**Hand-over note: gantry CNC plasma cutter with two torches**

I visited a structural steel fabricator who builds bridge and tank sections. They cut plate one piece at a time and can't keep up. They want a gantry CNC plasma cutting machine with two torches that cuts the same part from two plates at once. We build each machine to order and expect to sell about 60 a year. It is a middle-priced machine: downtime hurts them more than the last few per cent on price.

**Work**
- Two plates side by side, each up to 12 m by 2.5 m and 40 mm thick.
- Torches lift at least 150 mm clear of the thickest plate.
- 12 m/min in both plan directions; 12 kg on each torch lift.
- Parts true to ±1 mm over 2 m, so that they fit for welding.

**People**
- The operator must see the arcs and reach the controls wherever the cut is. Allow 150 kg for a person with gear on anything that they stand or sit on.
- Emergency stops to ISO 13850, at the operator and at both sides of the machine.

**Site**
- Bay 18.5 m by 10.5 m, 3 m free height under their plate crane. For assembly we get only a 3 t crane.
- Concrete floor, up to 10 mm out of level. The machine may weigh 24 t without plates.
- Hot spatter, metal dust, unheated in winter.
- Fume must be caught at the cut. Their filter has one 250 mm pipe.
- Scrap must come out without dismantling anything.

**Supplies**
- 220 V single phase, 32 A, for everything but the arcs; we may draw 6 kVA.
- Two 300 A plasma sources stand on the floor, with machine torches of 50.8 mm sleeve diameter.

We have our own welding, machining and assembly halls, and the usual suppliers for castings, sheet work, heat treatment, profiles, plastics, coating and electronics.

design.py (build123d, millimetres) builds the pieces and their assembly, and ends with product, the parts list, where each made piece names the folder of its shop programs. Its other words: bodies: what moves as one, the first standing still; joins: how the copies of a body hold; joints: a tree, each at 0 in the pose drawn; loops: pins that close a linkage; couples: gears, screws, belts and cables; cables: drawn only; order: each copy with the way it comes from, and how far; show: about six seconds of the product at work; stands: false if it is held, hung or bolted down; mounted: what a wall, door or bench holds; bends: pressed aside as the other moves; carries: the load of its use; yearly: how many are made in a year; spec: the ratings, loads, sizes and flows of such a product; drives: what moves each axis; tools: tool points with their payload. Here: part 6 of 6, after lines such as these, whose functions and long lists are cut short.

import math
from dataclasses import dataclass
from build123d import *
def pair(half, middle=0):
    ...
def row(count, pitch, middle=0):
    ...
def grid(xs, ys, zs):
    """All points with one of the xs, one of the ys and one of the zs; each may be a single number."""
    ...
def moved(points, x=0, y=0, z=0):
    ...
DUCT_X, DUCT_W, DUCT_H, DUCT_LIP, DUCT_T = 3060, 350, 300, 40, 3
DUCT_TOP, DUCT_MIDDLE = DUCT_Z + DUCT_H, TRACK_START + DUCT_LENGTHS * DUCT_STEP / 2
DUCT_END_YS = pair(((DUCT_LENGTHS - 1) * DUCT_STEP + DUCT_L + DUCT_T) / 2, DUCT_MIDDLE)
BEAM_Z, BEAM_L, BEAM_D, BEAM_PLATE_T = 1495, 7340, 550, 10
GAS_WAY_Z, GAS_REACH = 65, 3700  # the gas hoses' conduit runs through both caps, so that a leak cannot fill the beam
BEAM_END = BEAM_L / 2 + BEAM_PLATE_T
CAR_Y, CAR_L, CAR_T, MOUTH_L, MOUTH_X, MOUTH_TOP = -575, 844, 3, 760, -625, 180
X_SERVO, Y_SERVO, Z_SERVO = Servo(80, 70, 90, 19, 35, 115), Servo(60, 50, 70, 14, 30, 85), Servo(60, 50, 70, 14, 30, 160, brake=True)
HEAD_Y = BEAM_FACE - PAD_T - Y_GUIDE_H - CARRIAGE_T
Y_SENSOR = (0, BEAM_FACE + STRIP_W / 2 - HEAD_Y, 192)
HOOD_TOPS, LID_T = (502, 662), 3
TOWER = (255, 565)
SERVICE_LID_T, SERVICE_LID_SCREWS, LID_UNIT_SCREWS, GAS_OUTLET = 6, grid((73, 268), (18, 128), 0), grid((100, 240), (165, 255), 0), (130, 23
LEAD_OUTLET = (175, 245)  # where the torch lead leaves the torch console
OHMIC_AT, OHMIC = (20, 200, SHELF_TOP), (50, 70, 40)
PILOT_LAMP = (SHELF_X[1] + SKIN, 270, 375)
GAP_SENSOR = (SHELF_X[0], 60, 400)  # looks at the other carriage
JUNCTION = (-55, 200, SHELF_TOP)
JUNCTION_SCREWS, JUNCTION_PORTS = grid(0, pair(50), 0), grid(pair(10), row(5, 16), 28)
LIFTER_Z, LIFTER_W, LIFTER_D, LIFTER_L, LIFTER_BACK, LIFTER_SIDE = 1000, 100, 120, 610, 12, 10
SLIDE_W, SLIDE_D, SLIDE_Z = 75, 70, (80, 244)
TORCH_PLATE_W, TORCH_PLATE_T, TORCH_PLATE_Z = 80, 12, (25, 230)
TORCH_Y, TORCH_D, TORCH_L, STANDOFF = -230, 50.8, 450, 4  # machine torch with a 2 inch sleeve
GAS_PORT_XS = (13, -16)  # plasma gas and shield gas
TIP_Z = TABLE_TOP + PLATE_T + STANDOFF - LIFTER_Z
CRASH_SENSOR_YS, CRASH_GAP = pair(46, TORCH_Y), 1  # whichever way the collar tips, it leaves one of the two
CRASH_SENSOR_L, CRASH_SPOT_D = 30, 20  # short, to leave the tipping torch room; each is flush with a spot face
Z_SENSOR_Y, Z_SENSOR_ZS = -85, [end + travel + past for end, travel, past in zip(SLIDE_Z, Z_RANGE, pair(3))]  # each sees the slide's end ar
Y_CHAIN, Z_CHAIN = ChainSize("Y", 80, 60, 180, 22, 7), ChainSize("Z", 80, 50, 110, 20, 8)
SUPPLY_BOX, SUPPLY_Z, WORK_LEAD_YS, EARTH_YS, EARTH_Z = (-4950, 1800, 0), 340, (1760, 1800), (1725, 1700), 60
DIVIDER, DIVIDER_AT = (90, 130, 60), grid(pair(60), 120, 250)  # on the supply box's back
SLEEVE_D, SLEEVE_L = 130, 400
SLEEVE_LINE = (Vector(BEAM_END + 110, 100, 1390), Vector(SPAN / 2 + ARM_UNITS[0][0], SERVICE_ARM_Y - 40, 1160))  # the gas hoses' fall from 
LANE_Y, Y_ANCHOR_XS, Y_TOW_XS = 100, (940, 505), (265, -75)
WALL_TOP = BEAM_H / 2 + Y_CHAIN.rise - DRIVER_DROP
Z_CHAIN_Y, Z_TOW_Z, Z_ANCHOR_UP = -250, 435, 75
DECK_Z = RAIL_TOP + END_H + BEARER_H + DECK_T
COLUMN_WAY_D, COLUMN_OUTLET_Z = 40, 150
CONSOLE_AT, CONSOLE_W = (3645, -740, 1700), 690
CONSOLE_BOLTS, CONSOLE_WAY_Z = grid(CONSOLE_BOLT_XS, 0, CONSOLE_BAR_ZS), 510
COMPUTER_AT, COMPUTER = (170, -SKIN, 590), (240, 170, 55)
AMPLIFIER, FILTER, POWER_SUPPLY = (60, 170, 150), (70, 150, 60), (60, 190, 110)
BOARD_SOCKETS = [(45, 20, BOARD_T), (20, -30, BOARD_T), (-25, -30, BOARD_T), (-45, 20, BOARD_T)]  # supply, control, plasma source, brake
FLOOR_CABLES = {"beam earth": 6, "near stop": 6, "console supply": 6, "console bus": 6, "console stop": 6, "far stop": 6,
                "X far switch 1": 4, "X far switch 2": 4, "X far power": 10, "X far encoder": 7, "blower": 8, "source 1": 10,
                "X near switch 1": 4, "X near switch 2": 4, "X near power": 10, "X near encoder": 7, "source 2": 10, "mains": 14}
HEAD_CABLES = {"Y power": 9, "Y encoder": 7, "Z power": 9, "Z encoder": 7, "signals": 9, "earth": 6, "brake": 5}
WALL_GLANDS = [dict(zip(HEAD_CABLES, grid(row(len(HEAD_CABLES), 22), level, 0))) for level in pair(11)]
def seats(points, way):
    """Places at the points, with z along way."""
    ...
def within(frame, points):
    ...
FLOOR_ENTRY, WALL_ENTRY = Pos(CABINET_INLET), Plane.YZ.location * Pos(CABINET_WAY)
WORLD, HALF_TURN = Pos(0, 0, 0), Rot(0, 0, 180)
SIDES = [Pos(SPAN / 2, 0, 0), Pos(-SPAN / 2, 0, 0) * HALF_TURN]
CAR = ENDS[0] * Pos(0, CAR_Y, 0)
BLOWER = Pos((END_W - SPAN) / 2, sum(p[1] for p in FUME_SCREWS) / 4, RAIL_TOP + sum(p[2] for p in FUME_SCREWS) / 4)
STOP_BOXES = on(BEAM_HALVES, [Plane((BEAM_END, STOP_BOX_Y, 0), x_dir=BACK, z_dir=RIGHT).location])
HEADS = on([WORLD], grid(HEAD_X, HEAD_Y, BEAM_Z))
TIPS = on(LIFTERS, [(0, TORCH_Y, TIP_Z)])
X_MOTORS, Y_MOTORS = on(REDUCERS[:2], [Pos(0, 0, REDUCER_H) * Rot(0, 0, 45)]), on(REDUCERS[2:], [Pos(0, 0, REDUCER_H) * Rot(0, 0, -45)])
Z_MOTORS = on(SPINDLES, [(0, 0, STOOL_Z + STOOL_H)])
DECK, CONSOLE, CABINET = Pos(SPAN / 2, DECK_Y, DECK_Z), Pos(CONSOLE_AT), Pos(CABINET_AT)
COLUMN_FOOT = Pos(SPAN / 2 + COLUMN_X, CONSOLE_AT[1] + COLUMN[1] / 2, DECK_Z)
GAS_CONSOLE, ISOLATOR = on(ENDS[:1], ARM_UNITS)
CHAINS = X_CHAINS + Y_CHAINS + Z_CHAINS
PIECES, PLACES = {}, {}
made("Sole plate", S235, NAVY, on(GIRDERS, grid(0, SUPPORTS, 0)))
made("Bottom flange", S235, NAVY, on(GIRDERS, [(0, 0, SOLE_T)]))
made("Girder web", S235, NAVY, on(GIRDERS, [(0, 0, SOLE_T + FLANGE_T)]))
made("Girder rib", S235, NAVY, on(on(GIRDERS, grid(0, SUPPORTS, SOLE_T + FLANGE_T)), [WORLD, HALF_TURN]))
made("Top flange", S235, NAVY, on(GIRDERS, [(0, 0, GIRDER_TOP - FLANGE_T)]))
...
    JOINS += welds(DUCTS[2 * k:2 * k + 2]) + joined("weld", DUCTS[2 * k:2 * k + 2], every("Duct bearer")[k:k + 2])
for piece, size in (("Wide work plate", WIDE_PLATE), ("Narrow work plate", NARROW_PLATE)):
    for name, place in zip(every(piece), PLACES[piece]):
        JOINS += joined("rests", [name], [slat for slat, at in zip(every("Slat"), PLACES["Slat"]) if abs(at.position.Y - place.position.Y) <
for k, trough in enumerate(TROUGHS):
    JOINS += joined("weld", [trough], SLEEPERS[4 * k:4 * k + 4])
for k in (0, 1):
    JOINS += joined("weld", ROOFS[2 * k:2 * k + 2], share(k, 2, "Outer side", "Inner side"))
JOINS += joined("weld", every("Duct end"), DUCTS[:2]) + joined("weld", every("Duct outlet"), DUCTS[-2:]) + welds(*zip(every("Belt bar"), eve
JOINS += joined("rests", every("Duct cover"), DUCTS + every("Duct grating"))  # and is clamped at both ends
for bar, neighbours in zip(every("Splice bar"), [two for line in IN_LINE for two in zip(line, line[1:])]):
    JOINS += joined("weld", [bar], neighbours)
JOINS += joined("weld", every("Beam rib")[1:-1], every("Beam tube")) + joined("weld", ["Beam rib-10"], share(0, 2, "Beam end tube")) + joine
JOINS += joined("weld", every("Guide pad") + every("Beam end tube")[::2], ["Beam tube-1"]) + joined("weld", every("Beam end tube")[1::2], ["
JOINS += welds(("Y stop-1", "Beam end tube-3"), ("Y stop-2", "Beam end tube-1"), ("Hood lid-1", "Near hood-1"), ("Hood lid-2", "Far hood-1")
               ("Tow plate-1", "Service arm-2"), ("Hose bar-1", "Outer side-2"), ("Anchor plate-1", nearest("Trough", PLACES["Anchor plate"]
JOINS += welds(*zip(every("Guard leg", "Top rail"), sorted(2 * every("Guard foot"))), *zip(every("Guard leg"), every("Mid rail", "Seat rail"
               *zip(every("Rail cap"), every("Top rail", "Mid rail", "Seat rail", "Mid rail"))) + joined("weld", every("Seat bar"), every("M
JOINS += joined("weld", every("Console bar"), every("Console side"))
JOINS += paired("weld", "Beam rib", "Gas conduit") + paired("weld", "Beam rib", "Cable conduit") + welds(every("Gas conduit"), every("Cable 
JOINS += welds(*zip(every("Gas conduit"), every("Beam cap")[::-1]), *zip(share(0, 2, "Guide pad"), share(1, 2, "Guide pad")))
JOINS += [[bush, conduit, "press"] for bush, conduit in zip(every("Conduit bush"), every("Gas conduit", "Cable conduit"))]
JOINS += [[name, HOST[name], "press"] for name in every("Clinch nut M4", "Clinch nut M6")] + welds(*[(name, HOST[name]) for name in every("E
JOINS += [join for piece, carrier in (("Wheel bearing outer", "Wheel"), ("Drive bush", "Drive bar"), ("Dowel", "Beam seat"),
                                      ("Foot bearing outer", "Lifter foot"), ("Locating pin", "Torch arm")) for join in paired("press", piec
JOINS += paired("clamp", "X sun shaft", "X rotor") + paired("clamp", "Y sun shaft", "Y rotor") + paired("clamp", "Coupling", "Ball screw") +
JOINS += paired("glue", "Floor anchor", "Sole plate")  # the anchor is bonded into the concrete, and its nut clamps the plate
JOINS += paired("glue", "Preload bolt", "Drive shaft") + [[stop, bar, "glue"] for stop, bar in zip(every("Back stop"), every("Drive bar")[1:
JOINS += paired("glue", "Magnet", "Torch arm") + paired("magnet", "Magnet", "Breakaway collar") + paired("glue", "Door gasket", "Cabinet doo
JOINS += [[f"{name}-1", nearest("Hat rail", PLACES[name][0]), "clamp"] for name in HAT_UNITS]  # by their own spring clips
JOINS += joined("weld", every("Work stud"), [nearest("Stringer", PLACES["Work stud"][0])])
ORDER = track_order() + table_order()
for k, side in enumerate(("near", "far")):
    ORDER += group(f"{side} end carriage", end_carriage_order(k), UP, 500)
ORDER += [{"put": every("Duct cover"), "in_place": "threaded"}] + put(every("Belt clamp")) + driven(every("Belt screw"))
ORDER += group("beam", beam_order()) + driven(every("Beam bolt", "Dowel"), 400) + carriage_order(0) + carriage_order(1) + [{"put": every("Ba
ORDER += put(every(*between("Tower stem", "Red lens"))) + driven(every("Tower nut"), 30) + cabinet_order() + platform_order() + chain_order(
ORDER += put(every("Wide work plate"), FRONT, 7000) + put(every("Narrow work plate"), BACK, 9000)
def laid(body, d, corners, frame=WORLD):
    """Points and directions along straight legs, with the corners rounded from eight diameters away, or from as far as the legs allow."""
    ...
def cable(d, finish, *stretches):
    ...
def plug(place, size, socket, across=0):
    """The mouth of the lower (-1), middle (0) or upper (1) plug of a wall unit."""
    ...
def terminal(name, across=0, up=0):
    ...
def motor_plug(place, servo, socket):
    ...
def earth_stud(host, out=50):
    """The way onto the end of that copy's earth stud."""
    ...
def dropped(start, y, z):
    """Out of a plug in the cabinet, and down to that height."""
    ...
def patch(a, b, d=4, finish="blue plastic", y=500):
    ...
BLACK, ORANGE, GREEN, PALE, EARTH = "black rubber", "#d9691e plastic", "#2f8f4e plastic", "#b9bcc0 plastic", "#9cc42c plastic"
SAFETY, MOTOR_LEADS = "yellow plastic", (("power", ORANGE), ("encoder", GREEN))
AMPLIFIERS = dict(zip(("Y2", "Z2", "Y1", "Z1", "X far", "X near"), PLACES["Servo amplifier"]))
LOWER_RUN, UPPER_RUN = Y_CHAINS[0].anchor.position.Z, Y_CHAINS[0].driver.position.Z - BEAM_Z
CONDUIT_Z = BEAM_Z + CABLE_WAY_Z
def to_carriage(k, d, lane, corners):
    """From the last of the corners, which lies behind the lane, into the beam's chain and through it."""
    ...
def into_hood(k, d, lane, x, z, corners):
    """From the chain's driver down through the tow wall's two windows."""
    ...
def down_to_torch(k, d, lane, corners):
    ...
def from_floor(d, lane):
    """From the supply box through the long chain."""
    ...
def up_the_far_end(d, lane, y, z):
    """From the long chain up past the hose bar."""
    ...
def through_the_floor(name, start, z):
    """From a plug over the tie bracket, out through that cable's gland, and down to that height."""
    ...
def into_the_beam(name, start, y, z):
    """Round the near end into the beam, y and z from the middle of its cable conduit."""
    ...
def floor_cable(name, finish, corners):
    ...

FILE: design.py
def head_cables(k):
    head, carriage, lifter, lid = HEADS[k], f"carriage {k + 1}", LIFTER_Z - BEAM_Z, HOOD_TOPS[k] + LID_T
    riser, torch_top, unit_floor, cables = Z_CHAIN_Y + Z_CHAIN.rise, TIP_Z + TORCH_L, lid + SERVICE_LID_T, []

    def from_cabinet(name, finish, start, lane, x, z, corners):
        d, gland = HEAD_CABLES[name], within(CABINET * WALL_ENTRY, [WALL_GLANDS[k][name]])[0]
        return [cable(d, finish, to_carriage(k, d, lane, [*dropped(start, *gland[1:]), gland]), into_hood(k, d, lane, x, z, corners))]

    def up_the_riser(lane, z):
        return grid(lane, riser, (z, lid + Z_ANCHOR_UP))

    for socket, (lead, finish) in enumerate(MOTOR_LEADS):
        end = within(head.inverse(), motor_plug(Y_MOTORS[k], Y_SERVO, socket))
        x, z = end[0][0], 415 + 15 * socket
        cables += from_cabinet(f"Y {lead}", finish, plug(AMPLIFIERS[f"Y{k + 1}"], AMPLIFIER, socket - 1), 12 * socket - 6, x, z, [(x, 300, z), *end])
    starts = [plug(AMPLIFIERS[f"Z{k + 1}"], AMPLIFIER, socket) for socket in (-1, 0)] + within(PLACES["Interface board"][k], BOARD_SOCKETS[3:])
    for socket, ((lead, finish), start, lane) in enumerate(zip((("Z power", ORANGE), ("Z encoder", GREEN), ("brake", BLACK)), starts, (18, 30, 66))):
        end = within(head.inverse(), motor_plug(Z_MOTORS[k], Z_SERVO, socket))[1]
        cables += from_cabinet(lead, finish, start, lane, 65, end[2], [(65, 200, end[2]), (0, 70, end[2]), end])
    ports = moved(JUNCTION_PORTS, *JUNCTION)
    over = lambda port, z: [(*ports[port][:2], z), ports[port]]
    cables += from_cabinet("signals", PALE, terminal("Terminal strip", -280 + 30 * k), 42, 56, 320, [(56, 280, 320), *over(7, 320)])
    stud = within(head.inverse(), earth_stud(f"Tow wall-{k + 1}", 40))
    cables += from_cabinet("earth", EARTH, terminal("Terminal strip", -240 + 10 * k, -14), 56, 140, 350, [(140, stud[0][1], 350), *stud])
    cables += [cable(4, BLACK, laid(carriage, 4, [(*Y_SENSOR[:2], Y_SENSOR[2] + 60), (*Y_SENSOR[:2], 300), *over(5, 300)], head))]
    reach, (low, high) = SLIDE_W / 2 + 62, (z + lifter for z in Z_SENSOR_ZS)
    cables += [cable(4, BLACK, laid(carriage, 4, [(-reach, Z_SENSOR_Y, low), (-125, Z_SENSOR_Y, low), (-115, -15, low + 60), (-115, -15, 285), (-115, 120, 285), (-65, 120, 285), *over(0, 285)], head)),
               cable(4, BLACK, laid(carriage, 4, [(reach, Z_SENSOR_Y, high), (130, Z_SENSOR_Y, high), (70, -40, high + 70), (70, -40, 270), (70, 15, 290), (-20, 60, 290), *over(4, 290)], head))]
    cables += [cable(5, PALE, laid(carriage, 5, over(8, 360)[::-1] + moved(grid(*GAS_OUTLET, (440, unit_floor)), y=9), head))]
    for port, lane, y in zip((1, 2), (-29, -24), CRASH_SENSOR_YS):
        cables += [cable(4, BLACK, laid(carriage, 4, over(port, 330)[::-1] + up_the_riser(lane, 400), head),
                         down_to_torch(k, 4, lane, [(-56, y, 200), (-56, y, -30), (0, y, -30), (0, y, TORCH_PLATE_Z[0] - CRASH_GAP - CRASH_SENSOR_L)]))]
    sense, signal = (plug(Pos(OHMIC_AT), OHMIC, socket) for socket in (-1, 1))
    cables += [cable(4, BLACK, laid(carriage, 4, [signal, (*signal[:2], 300), *over(9, 300)], head)),
               cable(3, "red plastic", laid(carriage, 3, [sense, (*sense[:2], 300), *up_the_riser(-35, 400)], head),
                     down_to_torch(k, 3, -35, [(-60, TORCH_Y, 230), (-120, TORCH_Y, 120), (-70, TORCH_Y, 0), *grid((-70, -23), TORCH_Y, TIP_Z + 75)]))]
    z = LOWER_RUN - 15
    feed = from_floor(20, 45 - 25 * k) + to_carriage(k, 20, -44, up_the_far_end(20, 45 - 25 * k, 235 + 22 * k, z))
    to_torch, y = down_to_torch(k, 20, 0, [(0, TORCH_Y, torch_top)]), LANE_Y - HEAD_Y - 44
    if k == 0:
        cables += [cable(20, BLACK, feed, laid(carriage, 20, [(Y_TOW_XS[k], y, UPPER_RUN), (100, y, UPPER_RUN), *grid(100, (y, 320), lid + 170)], head)),
                   cable(20, BLACK, laid(carriage, 20, grid(*LEAD_OUTLET, (unit_floor, 400)) + up_the_riser(0, 400), head), to_torch),
                   cable(5, BLACK, laid(carriage, 5, [(*TOWER, WALL_TOP - 20), (*TOWER, 400), (140, 400, 310), (140, 290, 310), *over(3, 310)], head)),
                   cable(4, BLACK, laid(carriage, 4, [*moved([GAP_SENSOR], x=14), *moved([GAP_SENSOR], x=45), (-55, 130, 360), *over(6, 345)], head))]
    else:
        cables += [cable(20, BLACK, feed, into_hood(k, 20, -44, 90, 390, [(90, 270, 390), *up_the_riser(0, 390)]), to_torch),
                   cable(4, BLACK, laid(carriage, 4, [*moved([PILOT_LAMP], x=-45), (0, *PILOT_LAMP[1:]), *over(3, PILOT_LAMP[2])], head))]
    for gas, (lane, port) in enumerate(zip((-22, -64), GAS_PORT_XS)):
        outlet, y, run = within(GAS_CONSOLE, [(45 - 60 * k - 30 * gas, 60, GAS_CONSOLE_H)])[0], 205 + 12 * (2 * k + gas), LANE_Y - HEAD_Y + lane
        rise = [outlet, (*outlet[:2], 1130), (BEAM_END - 60, y + 350, 1230), (BEAM_END - 120, y + 100, 1440), (BEAM_END - 160, y + 100, z), (BEAM_END - 260, y, z)]
        inlet = ([(150 + 40 * gas, run, UPPER_RUN), *grid(150 + 40 * gas, (run, 320), lid + 170)],
                 [(380, run, UPPER_RUN), (480 - 20 * gas, 330, lid - 60), *grid((420 - 20 * gas, 260), 215 + 30 * gas, lid + 30)])[k]
        fall, side = moved(grid(*GAS_OUTLET, (unit_floor, 470)), x=6 - 12 * gas, y=-3), math.copysign(16, port)
        cables += [cable(10, BLACK, to_carriage(k, 10, lane, rise), laid(carriage, 10, [(Y_TOW_XS[k], run, UPPER_RUN), *inlet], head)),
                   cable(8, BLACK, laid(carriage, 8, fall + up_the_riser(side, fall[1][2]), head), down_to_torch(k, 8, side, [(port, TORCH_Y, torch_top)]))]
    return cables

def gantry_cables():
    top = (ISOLATOR * Pos(-25, 0, ISOLATOR_H)).position
    way = [*up_the_far_end(18, -8, 0, CONDUIT_Z + 20), (BEAM_END + 110, 0, CONDUIT_Z + 20), (BEAM_END + 110, 60, 1200), (top.X, top.Y, top.Z + 110), top]
    cables = [cable(18, BLACK, from_floor(18, -8), laid("gantry", 18, way))]
    for lane, side in ((-32, -1), (-58, 1)):
        (upper, lower), y, z = moved([tuple(p) for p in SLEEVE_LINE], x=20 * side), -14 * side, BEAM_Z + GAS_WAY_Z
        way = [*up_the_far_end(25, lane, y, z), (upper[0] + 30, y, z), upper, lower, (*lower[:2], GAS_CONSOLE.position.Z + GAS_CONSOLE_H)]
        cables += [cable(25, BLACK, from_floor(25, lane), laid("gantry", 25, way))]
    middle, along = (SLEEVE_LINE[0] + SLEEVE_LINE[1]) / 2, SLEEVE_LINE[1] - SLEEVE_LINE[0]
    cables += [cable(SLEEVE_D, BLACK, laid("gantry", SLEEVE_D, grid(0, 0, pair(SLEEVE_L / 2)), *seats([middle], along)))]  # a spark sleeve round both hoses
    for name, across, lane, y in (("source 1", 160, 63, -20), ("source 2", 172, 75, 20)):
        d, way = FLOOR_CABLES[name], into_the_beam(name, terminal("Terminal strip", across, -14), y, 14)[::-1]
        cables += [cable(d, PALE, from_floor(d, lane), laid("gantry", d, up_the_far_end(d, lane, y, CONDUIT_Z + 14) + way))]
    for divider in PLACES["Arc divider"]:
        for socket, across, finish in ((-1, -15, "red plastic"), (1, 15, PALE)):
            way = [plug(WORLD, DIVIDER, socket, across), *grid(across, (socket * DIVIDER[1] / 3, -130), 90), (across, -130, 0)]
            cables += [cable(6, finish, laid("frame", 6, way, divider))]
    for k, side in enumerate(("X near", "X far")):
        x = SIDES[k].position.X
        for socket, (lead, finish) in enumerate(MOTOR_LEADS):
            name, y, z, end = f"{side} {lead}", 12 * socket - 6, 26 * k - 32, motor_plug(X_MOTORS[k], X_SERVO, socket)
            way = into_the_beam(name, plug(AMPLIFIERS[side], AMPLIFIER, socket - 1), y, z)
            cables += [floor_cable(name, finish, [*way, *grid(x, y, (CONDUIT_Z + z, 1150)), (*end[0][:2], 950), *end])]
        for n, (y, switch) in enumerate(zip(pair(16), PLACES["X limit switch"][2 * k:2 * k + 2])):
            name, z, above, end = f"{side} switch {n + 1}", 12 * k - 30, *within(switch, [(0, 0, 250), (0, 0, 60)])
            way = into_the_beam(name, terminal("Terminal strip", 230 - 30 * k + y / 2), y, z)
            cables += [floor_cable(name, BLACK, [*way, *grid(x, y, (CONDUIT_Z + z, 1150)), (above[0], above[1] / 3, above[2]), above, end])]
    wall = SUPPLY_BOX[0] + 140
    for x, y, z in [(place * Pos(0, 0, 36)).position for place in PLACES["Work stud"]]:
        cables += [cable(18, BLACK, laid("frame", 18, [(wall, y, 10), (x - 150, y, 10), (x - 150, y, z), (x, y, z)]))]
    near, far = earth_stud("Girder web-3", 700), earth_stud("Girder web-7")
    cables += [cable(8, EARTH, laid("frame", 8, [(wall, EARTH_YS[0], 5), (near[0][0] - 200, EARTH_YS[0], 5), *near])), cable(8, EARTH, laid("frame", 8, [(wall, *far[1][1:]), far[1]]))]
    stud = earth_stud("Beam end tube-2")[1]
    cables += [floor_cable("beam earth", EARTH, [*through_the_floor("beam earth", terminal("Terminal strip", 120, -14), stud[2]), stud])]
    way, box = into_the_beam("blower", terminal("Terminal strip", 100), -25, 0), within(BLOWER, [(110, 0, 180), (110, 0, 115)])
    cables += [floor_cable("blower", BLACK, [*way, (-BEAM_END - 70, -25, CONDUIT_Z), (-BEAM_END, -640, 860), (box[0][0], -640, 860), *box])]
    near, far = (within(place, [(110, 0, 30), (35, 0, 30)]) for place in STOP_BOXES)
    way = through_the_floor("near stop", terminal("Safety relay", -6, -12), BEAM_Z)
    cables += [floor_cable("near stop", BLACK, [*way, (near[0][0], *way[-1][1:]), near[1]])]
    way, z = into_the_beam("far stop", terminal("Safety relay", 6, -12), 25, 0), CONDUIT_Z - 45
    cables += [floor_cable("far stop", BLACK, [*way, (far[0][0], 25, CONDUIT_Z), (far[0][0], 130, z), (*far[0][:2], z), *far])]
    feed = (ISOLATOR * Pos(25, 50, ISOLATOR_H)).position
    cables += [floor_cable("mains", BLACK, [*through_the_floor("mains", terminal("Breaker", 0, 14), 1300), (feed.X, feed.Y, 1100), feed])]
    computer = [plug(PLACES["Computer"][0], COMPUTER, socket) for socket in (-1, 0, 1)]
    buttons = [within(place, [(0, 0, -85), (0, 0, -45)]) for place in PLACES["Button"] + PLACES["Stop button"]]
    ahead = lambda p: [(p[0], p[1] - 30, p[2]), p]
    foot, out, top = COLUMN_FOOT.position, DECK_Z + COLUMN_OUTLET_Z, CONSOLE_AT[2] + CONSOLE_WAY_Z
    for name, shift, start, end in (("console supply", -9, terminal("Terminal strip", 140), ahead(computer[2])), ("console bus", 0, terminal("IO station", -55, -14), ahead(computer[1])),
                                    ("console stop", 9, terminal("Safety relay", 0, -18), buttons[-1])):
        x, y, way = foot.X + shift, foot.Y + shift, through_the_floor(name, start, 1150)
        way += [(3720, way[-1][1], 1050), (3760 + 4 * shift, -200, 860 + 5 * shift), (3780, y, out), (x, y, out), (x, y, top), (x, y - 135, top)]
        cables += [floor_cable(name, PALE, way + end)]
    monitor, keyboard = within(PLACES["Monitor"][0], [(-100, 0, -75), (-100, 0, -45)]), within(PLACES["Keyboard"][0], [(0, 200, -90), (0, 0, -70), (0, 0, -20)])
    leads = [(2, f"{colour} plastic", moved(button, x=x)) for button in buttons[:-1] for x, colour in zip(pair(5), ("red", "blue"))] + [(6, BLACK, monitor), (5, BLACK, keyboard)]
    return cables + [cable(d, finish, laid("gantry", d, ahead(plug(PLACES["Computer"][0], COMPUTER, -1, across))[::-1] + end)) for across, (d, finish, end) in zip(row(10, 11), leads)]


def cabinet_cables():
    mains, supply, units = PLACES["Mains filter"][0], PLACES["Power supply"][0], PLACES["Servo amplifier"]
    cables = [patch(terminal("Breaker", 0, -14), plug(mains, FILTER, -1), 8, BLACK, 440), patch(plug(mains, FILTER, 0), terminal("Contactor", -10, 14), 8, BLACK, 460),
              patch(plug(mains, FILTER, 1), terminal("Branch breakers", -63, 14), 8, BLACK, 460), patch(terminal("Branch breakers", -63, -14), plug(supply, POWER_SUPPLY, 1), 6, BLACK, 475),
              patch(terminal("Contactor", -10, -14), terminal("Branch breakers", 0, 14), 8, BLACK, 460), patch(terminal("Branch breakers", 0, -14), terminal("Terminal strip", -215, -14), 12, BLACK, 460),
              patch(plug(supply, POWER_SUPPLY, -1), terminal("Safety relay", 0, 16), y=455), patch(terminal("Safety relay", -16), terminal("Contactor", 12), 4, SAFETY, 445),
              patch(plug(supply, POWER_SUPPLY, -1, -10), terminal("Terminal strip", -200, 14), y=470), patch(terminal("Safety relay", 6, 8), terminal("Terminal strip", -180), 6, SAFETY, 448),
              patch(plug(supply, POWER_SUPPLY, 0), terminal("IO station", -40, 14), y=445), patch(terminal("Safety relay", 16, -8), terminal("IO station", -25, -14), y=440),
              patch(terminal("IO station", 50), terminal("Terminal strip", -190, -14), 12, PALE, 440),
              patch(terminal("IO station", -55, 14), plug(units[0], AMPLIFIER, 1), 5, GREEN, 490), patch(terminal("Safety relay", 16), plug(units[0], AMPLIFIER, 0, 11), 4, SAFETY, 480)]
    fan = within(PLACES["Cabinet fan"][0], [(0, 0, -90), (0, 0, -38)])
    cables += [cable(4, "blue plastic", laid("gantry", 4, dropped(terminal("Terminal strip", 295, 14), fan[0][1], fan[0][2] - 120) + fan))]
    for k, host in enumerate(every("Cabinet floor", "Cabinet door")):
        start, stud = terminal("Terminal strip", 15 * k - 165, -14), earth_stud(host)
        cables += [cable(6, EARTH, laid("gantry", 6, [start, (start[0], 480, start[2]), *stud]))]
    for k, board in enumerate(PLACES["Interface board"]):
        inlet, control, source, _ = within(board, BOARD_SOCKETS)
        cables += [patch(terminal("Safety relay", 32 * k - 16, 16), inlet, 4, SAFETY, 445), patch(control, terminal("IO station", 30 * k - 10, 14), 6, PALE, 410),
                   patch(source, terminal("Terminal strip", -295 + 30 * k, 14), 6, PALE, 425)]
    cables += [patch(plug(a, AMPLIFIER, 0, -11), plug(b, AMPLIFIER, 0, 11), 4, SAFETY, 480) for a, b in zip(units, units[1:])]
    cables += [patch(terminal("Terminal strip", 40 * k - 100, 14), plug(unit, AMPLIFIER, -1, -11), 6, BLACK, 490) for k, unit in enumerate(units)]
    return cables + [patch(plug(a, AMPLIFIER, 1, -8), plug(b, AMPLIFIER, 1), 5, GREEN, 490) for a, b in zip(units, units[1:])]



STRIDE = 2 * Y_CHAIN.pitch
CUT_PATH = [  # strides along X, Y and Z, how many of them, seconds for each
    (0, 0, 1, 1, 0.45), (-1, 1, 0, 4, 0.12), (0, 0, -1, 1, 0.45),
    (-1, 0, 0, 8, 0.16), (-1, -1, 0, 2, 0.22), (0, -1, 0, 6, 0.16), (1, 0, 0, 6, 0.16), (1, 1, 0, 4, 0.22), (0, 1, 0, 4, 0.16),
    (0, 0, 1, 1, 0.45), (1, -1, 0, 4, 0.12), (0, 0, -1, 1, 0.45)]


def show():
    pose, steps = dict.fromkeys(("X", "Y1", "Y2", "Z1", "Z2"), 0), []
    for x, y, z, count, seconds in CUT_PATH:
        for _ in range(count):
            last, pose = pose, {axis: pose[axis] + STRIDE * way for axis, way in zip(pose, (x, y, -y, z, z))}
            links = {hinge: angle for chain in CHAINS for hinge, angle in chain.rolled(last[chain.axis], pose[chain.axis]).items()}
            steps.append({"move": {**pose, **links}, "seconds": seconds, "steady": not z})
    return steps


product = {
    "name": "Twin-torch gantry CNC plasma cutter",
    "yearly": 60,
    "pieces": PIECES,
    "bodies": BODIES,
    "joins": JOINS,
    "joints": JOINTS,
    "loops": [chain.loop(towing) for chain, towing in zip(CHAINS, TOWING) if chain.pinned],
    "couples": COUPLES,
    "bends": [["Duct cover-1", roller] for roller in every("Belt roller")],
    "drives": SERVO_DRIVES,
    "tools": [{"on": f"Torch-{k + 1}", "at": tip.position, "payload_kg": 12} for k, tip in enumerate(TIPS)],
    # 220 V, 27 A: supply box, long chain, beam, isolator, breaker 32 A, filter; on through the contactor, a 10 A branch breaker each and the terminal strip
    # to six amplifiers and the blower. A 6 A branch ahead of the contactor feeds the power supply.
    # Earth: from the supply box to both tracks, and with the mains to the terminal strip; from there to cabinet, doors, beam, carriages and each motor. The console has 24 V only.
    # 24 V, 10 A: power supply to safety relay, I/O station, cabinet fan, computer, monitor, arc dividers and both sensor boxes.
    # Safe 24 V, 1 A: from an instant contact of the safety relay to both interface boards, which have no other supply.
    # EtherCAT: computer, I/O station, six amplifiers. Height control runs in the computer, on the arc voltages and the ohmic sensors.
    # Each motor: an orange power cable (4 x 1.5 mm2, 8 A peak on X, 4 A on Y, 12 A on Z) and a green encoder cable from its own amplifier.
    # Z brakes, 24 V 0.3 A: relay K1 of that head's interface board, by a black lead of their own (2 x 0.75 mm2) to the motor's brake socket.
    # Each plasma source: one screened multicore of 10 cores by beam and long chain to the supply box, for arc start (relay K2), arc OK, the stop loop,
    # and the arc divider's supply and isolated 0 to 10 V. Electrode voltage gets no further than the divider.
    # I/O station, 20 inputs: 15 limit, crash and gap switches, 2 ohmic sensors, 2 arc OK, the safety relay's state; 2 analogue: arc voltages;
    # 12 outputs: 2 brakes, 2 arc starts, 4 gas valves, 4 lamps. A head's own go by its sensor box, one multicore, the terminal strip and a cable of 34 cores.
    # Three stop buttons in two channels: to the safety relay. Its instant contacts cut the safe 24 V, so that the brakes close and arc start opens,
    # and open both sources' stop loops. Its delayed contacts, 0.5 s later, open both safe-torque-off channels of the amplifiers and drop the contactor.
    # A stop button, a limit switch or a crash switch brakes X and Y at 1.5 m/s2, in 17 mm from full speed.
    # Gas: plasma and shield gas each have a hose from the supply box to the gas console, from there to each head's valves, and on to the torch.
    # Arcs, 300 A: one water-cooled lead from the supply box through all three chains to each torch, the near one by way of the torch console; back by plate, slats, carriers, stringers and splice bars
    # to a work lead of 95 mm2 for each arc, which also earths the table. The plasma sources and the fume filter stand apart and are left out.
    "cables": head_cables(0) + head_cables(1) + gantry_cables() + cabinet_cables(),
    "order": ORDER,
    "show": show(),
    "carries": [{"on": ["Seat-1"], "newtons": 1500}],
    "stands": False,
    "mounted": every("Sole plate", "Table leveller", "Duct leveller", "Sleeper", "Supply box"),  # only the sole plates are anchored; the others stand on the floor by their weight
    "spec": {"grams": 20_000_000,  # an estimate: gantry 3 t, tracks 7 t, table and duct 10 t
             "volts": 220, "watts": 6000,
             "flows": [{"of": "air", "bar": 6, "in": inlet, "out": outlet, "bore": 2} for tip in TIPS for port in GAS_PORT_XS for inlet, outlet in [within(tip, [(port, 0, TORCH_L - 3), (0, 0, 1.5)])]]
             + [{"of": "air", "bar": 0, "in": within(CAR, [(MOUTH_X + 10, 0, 40)])[0], "out": (DUCT_X, DUCT_END_YS[1], DUCT_TOP - DUCT_H / 2), "bore": 200}]},  # fumes, under the filter's slight suction
}
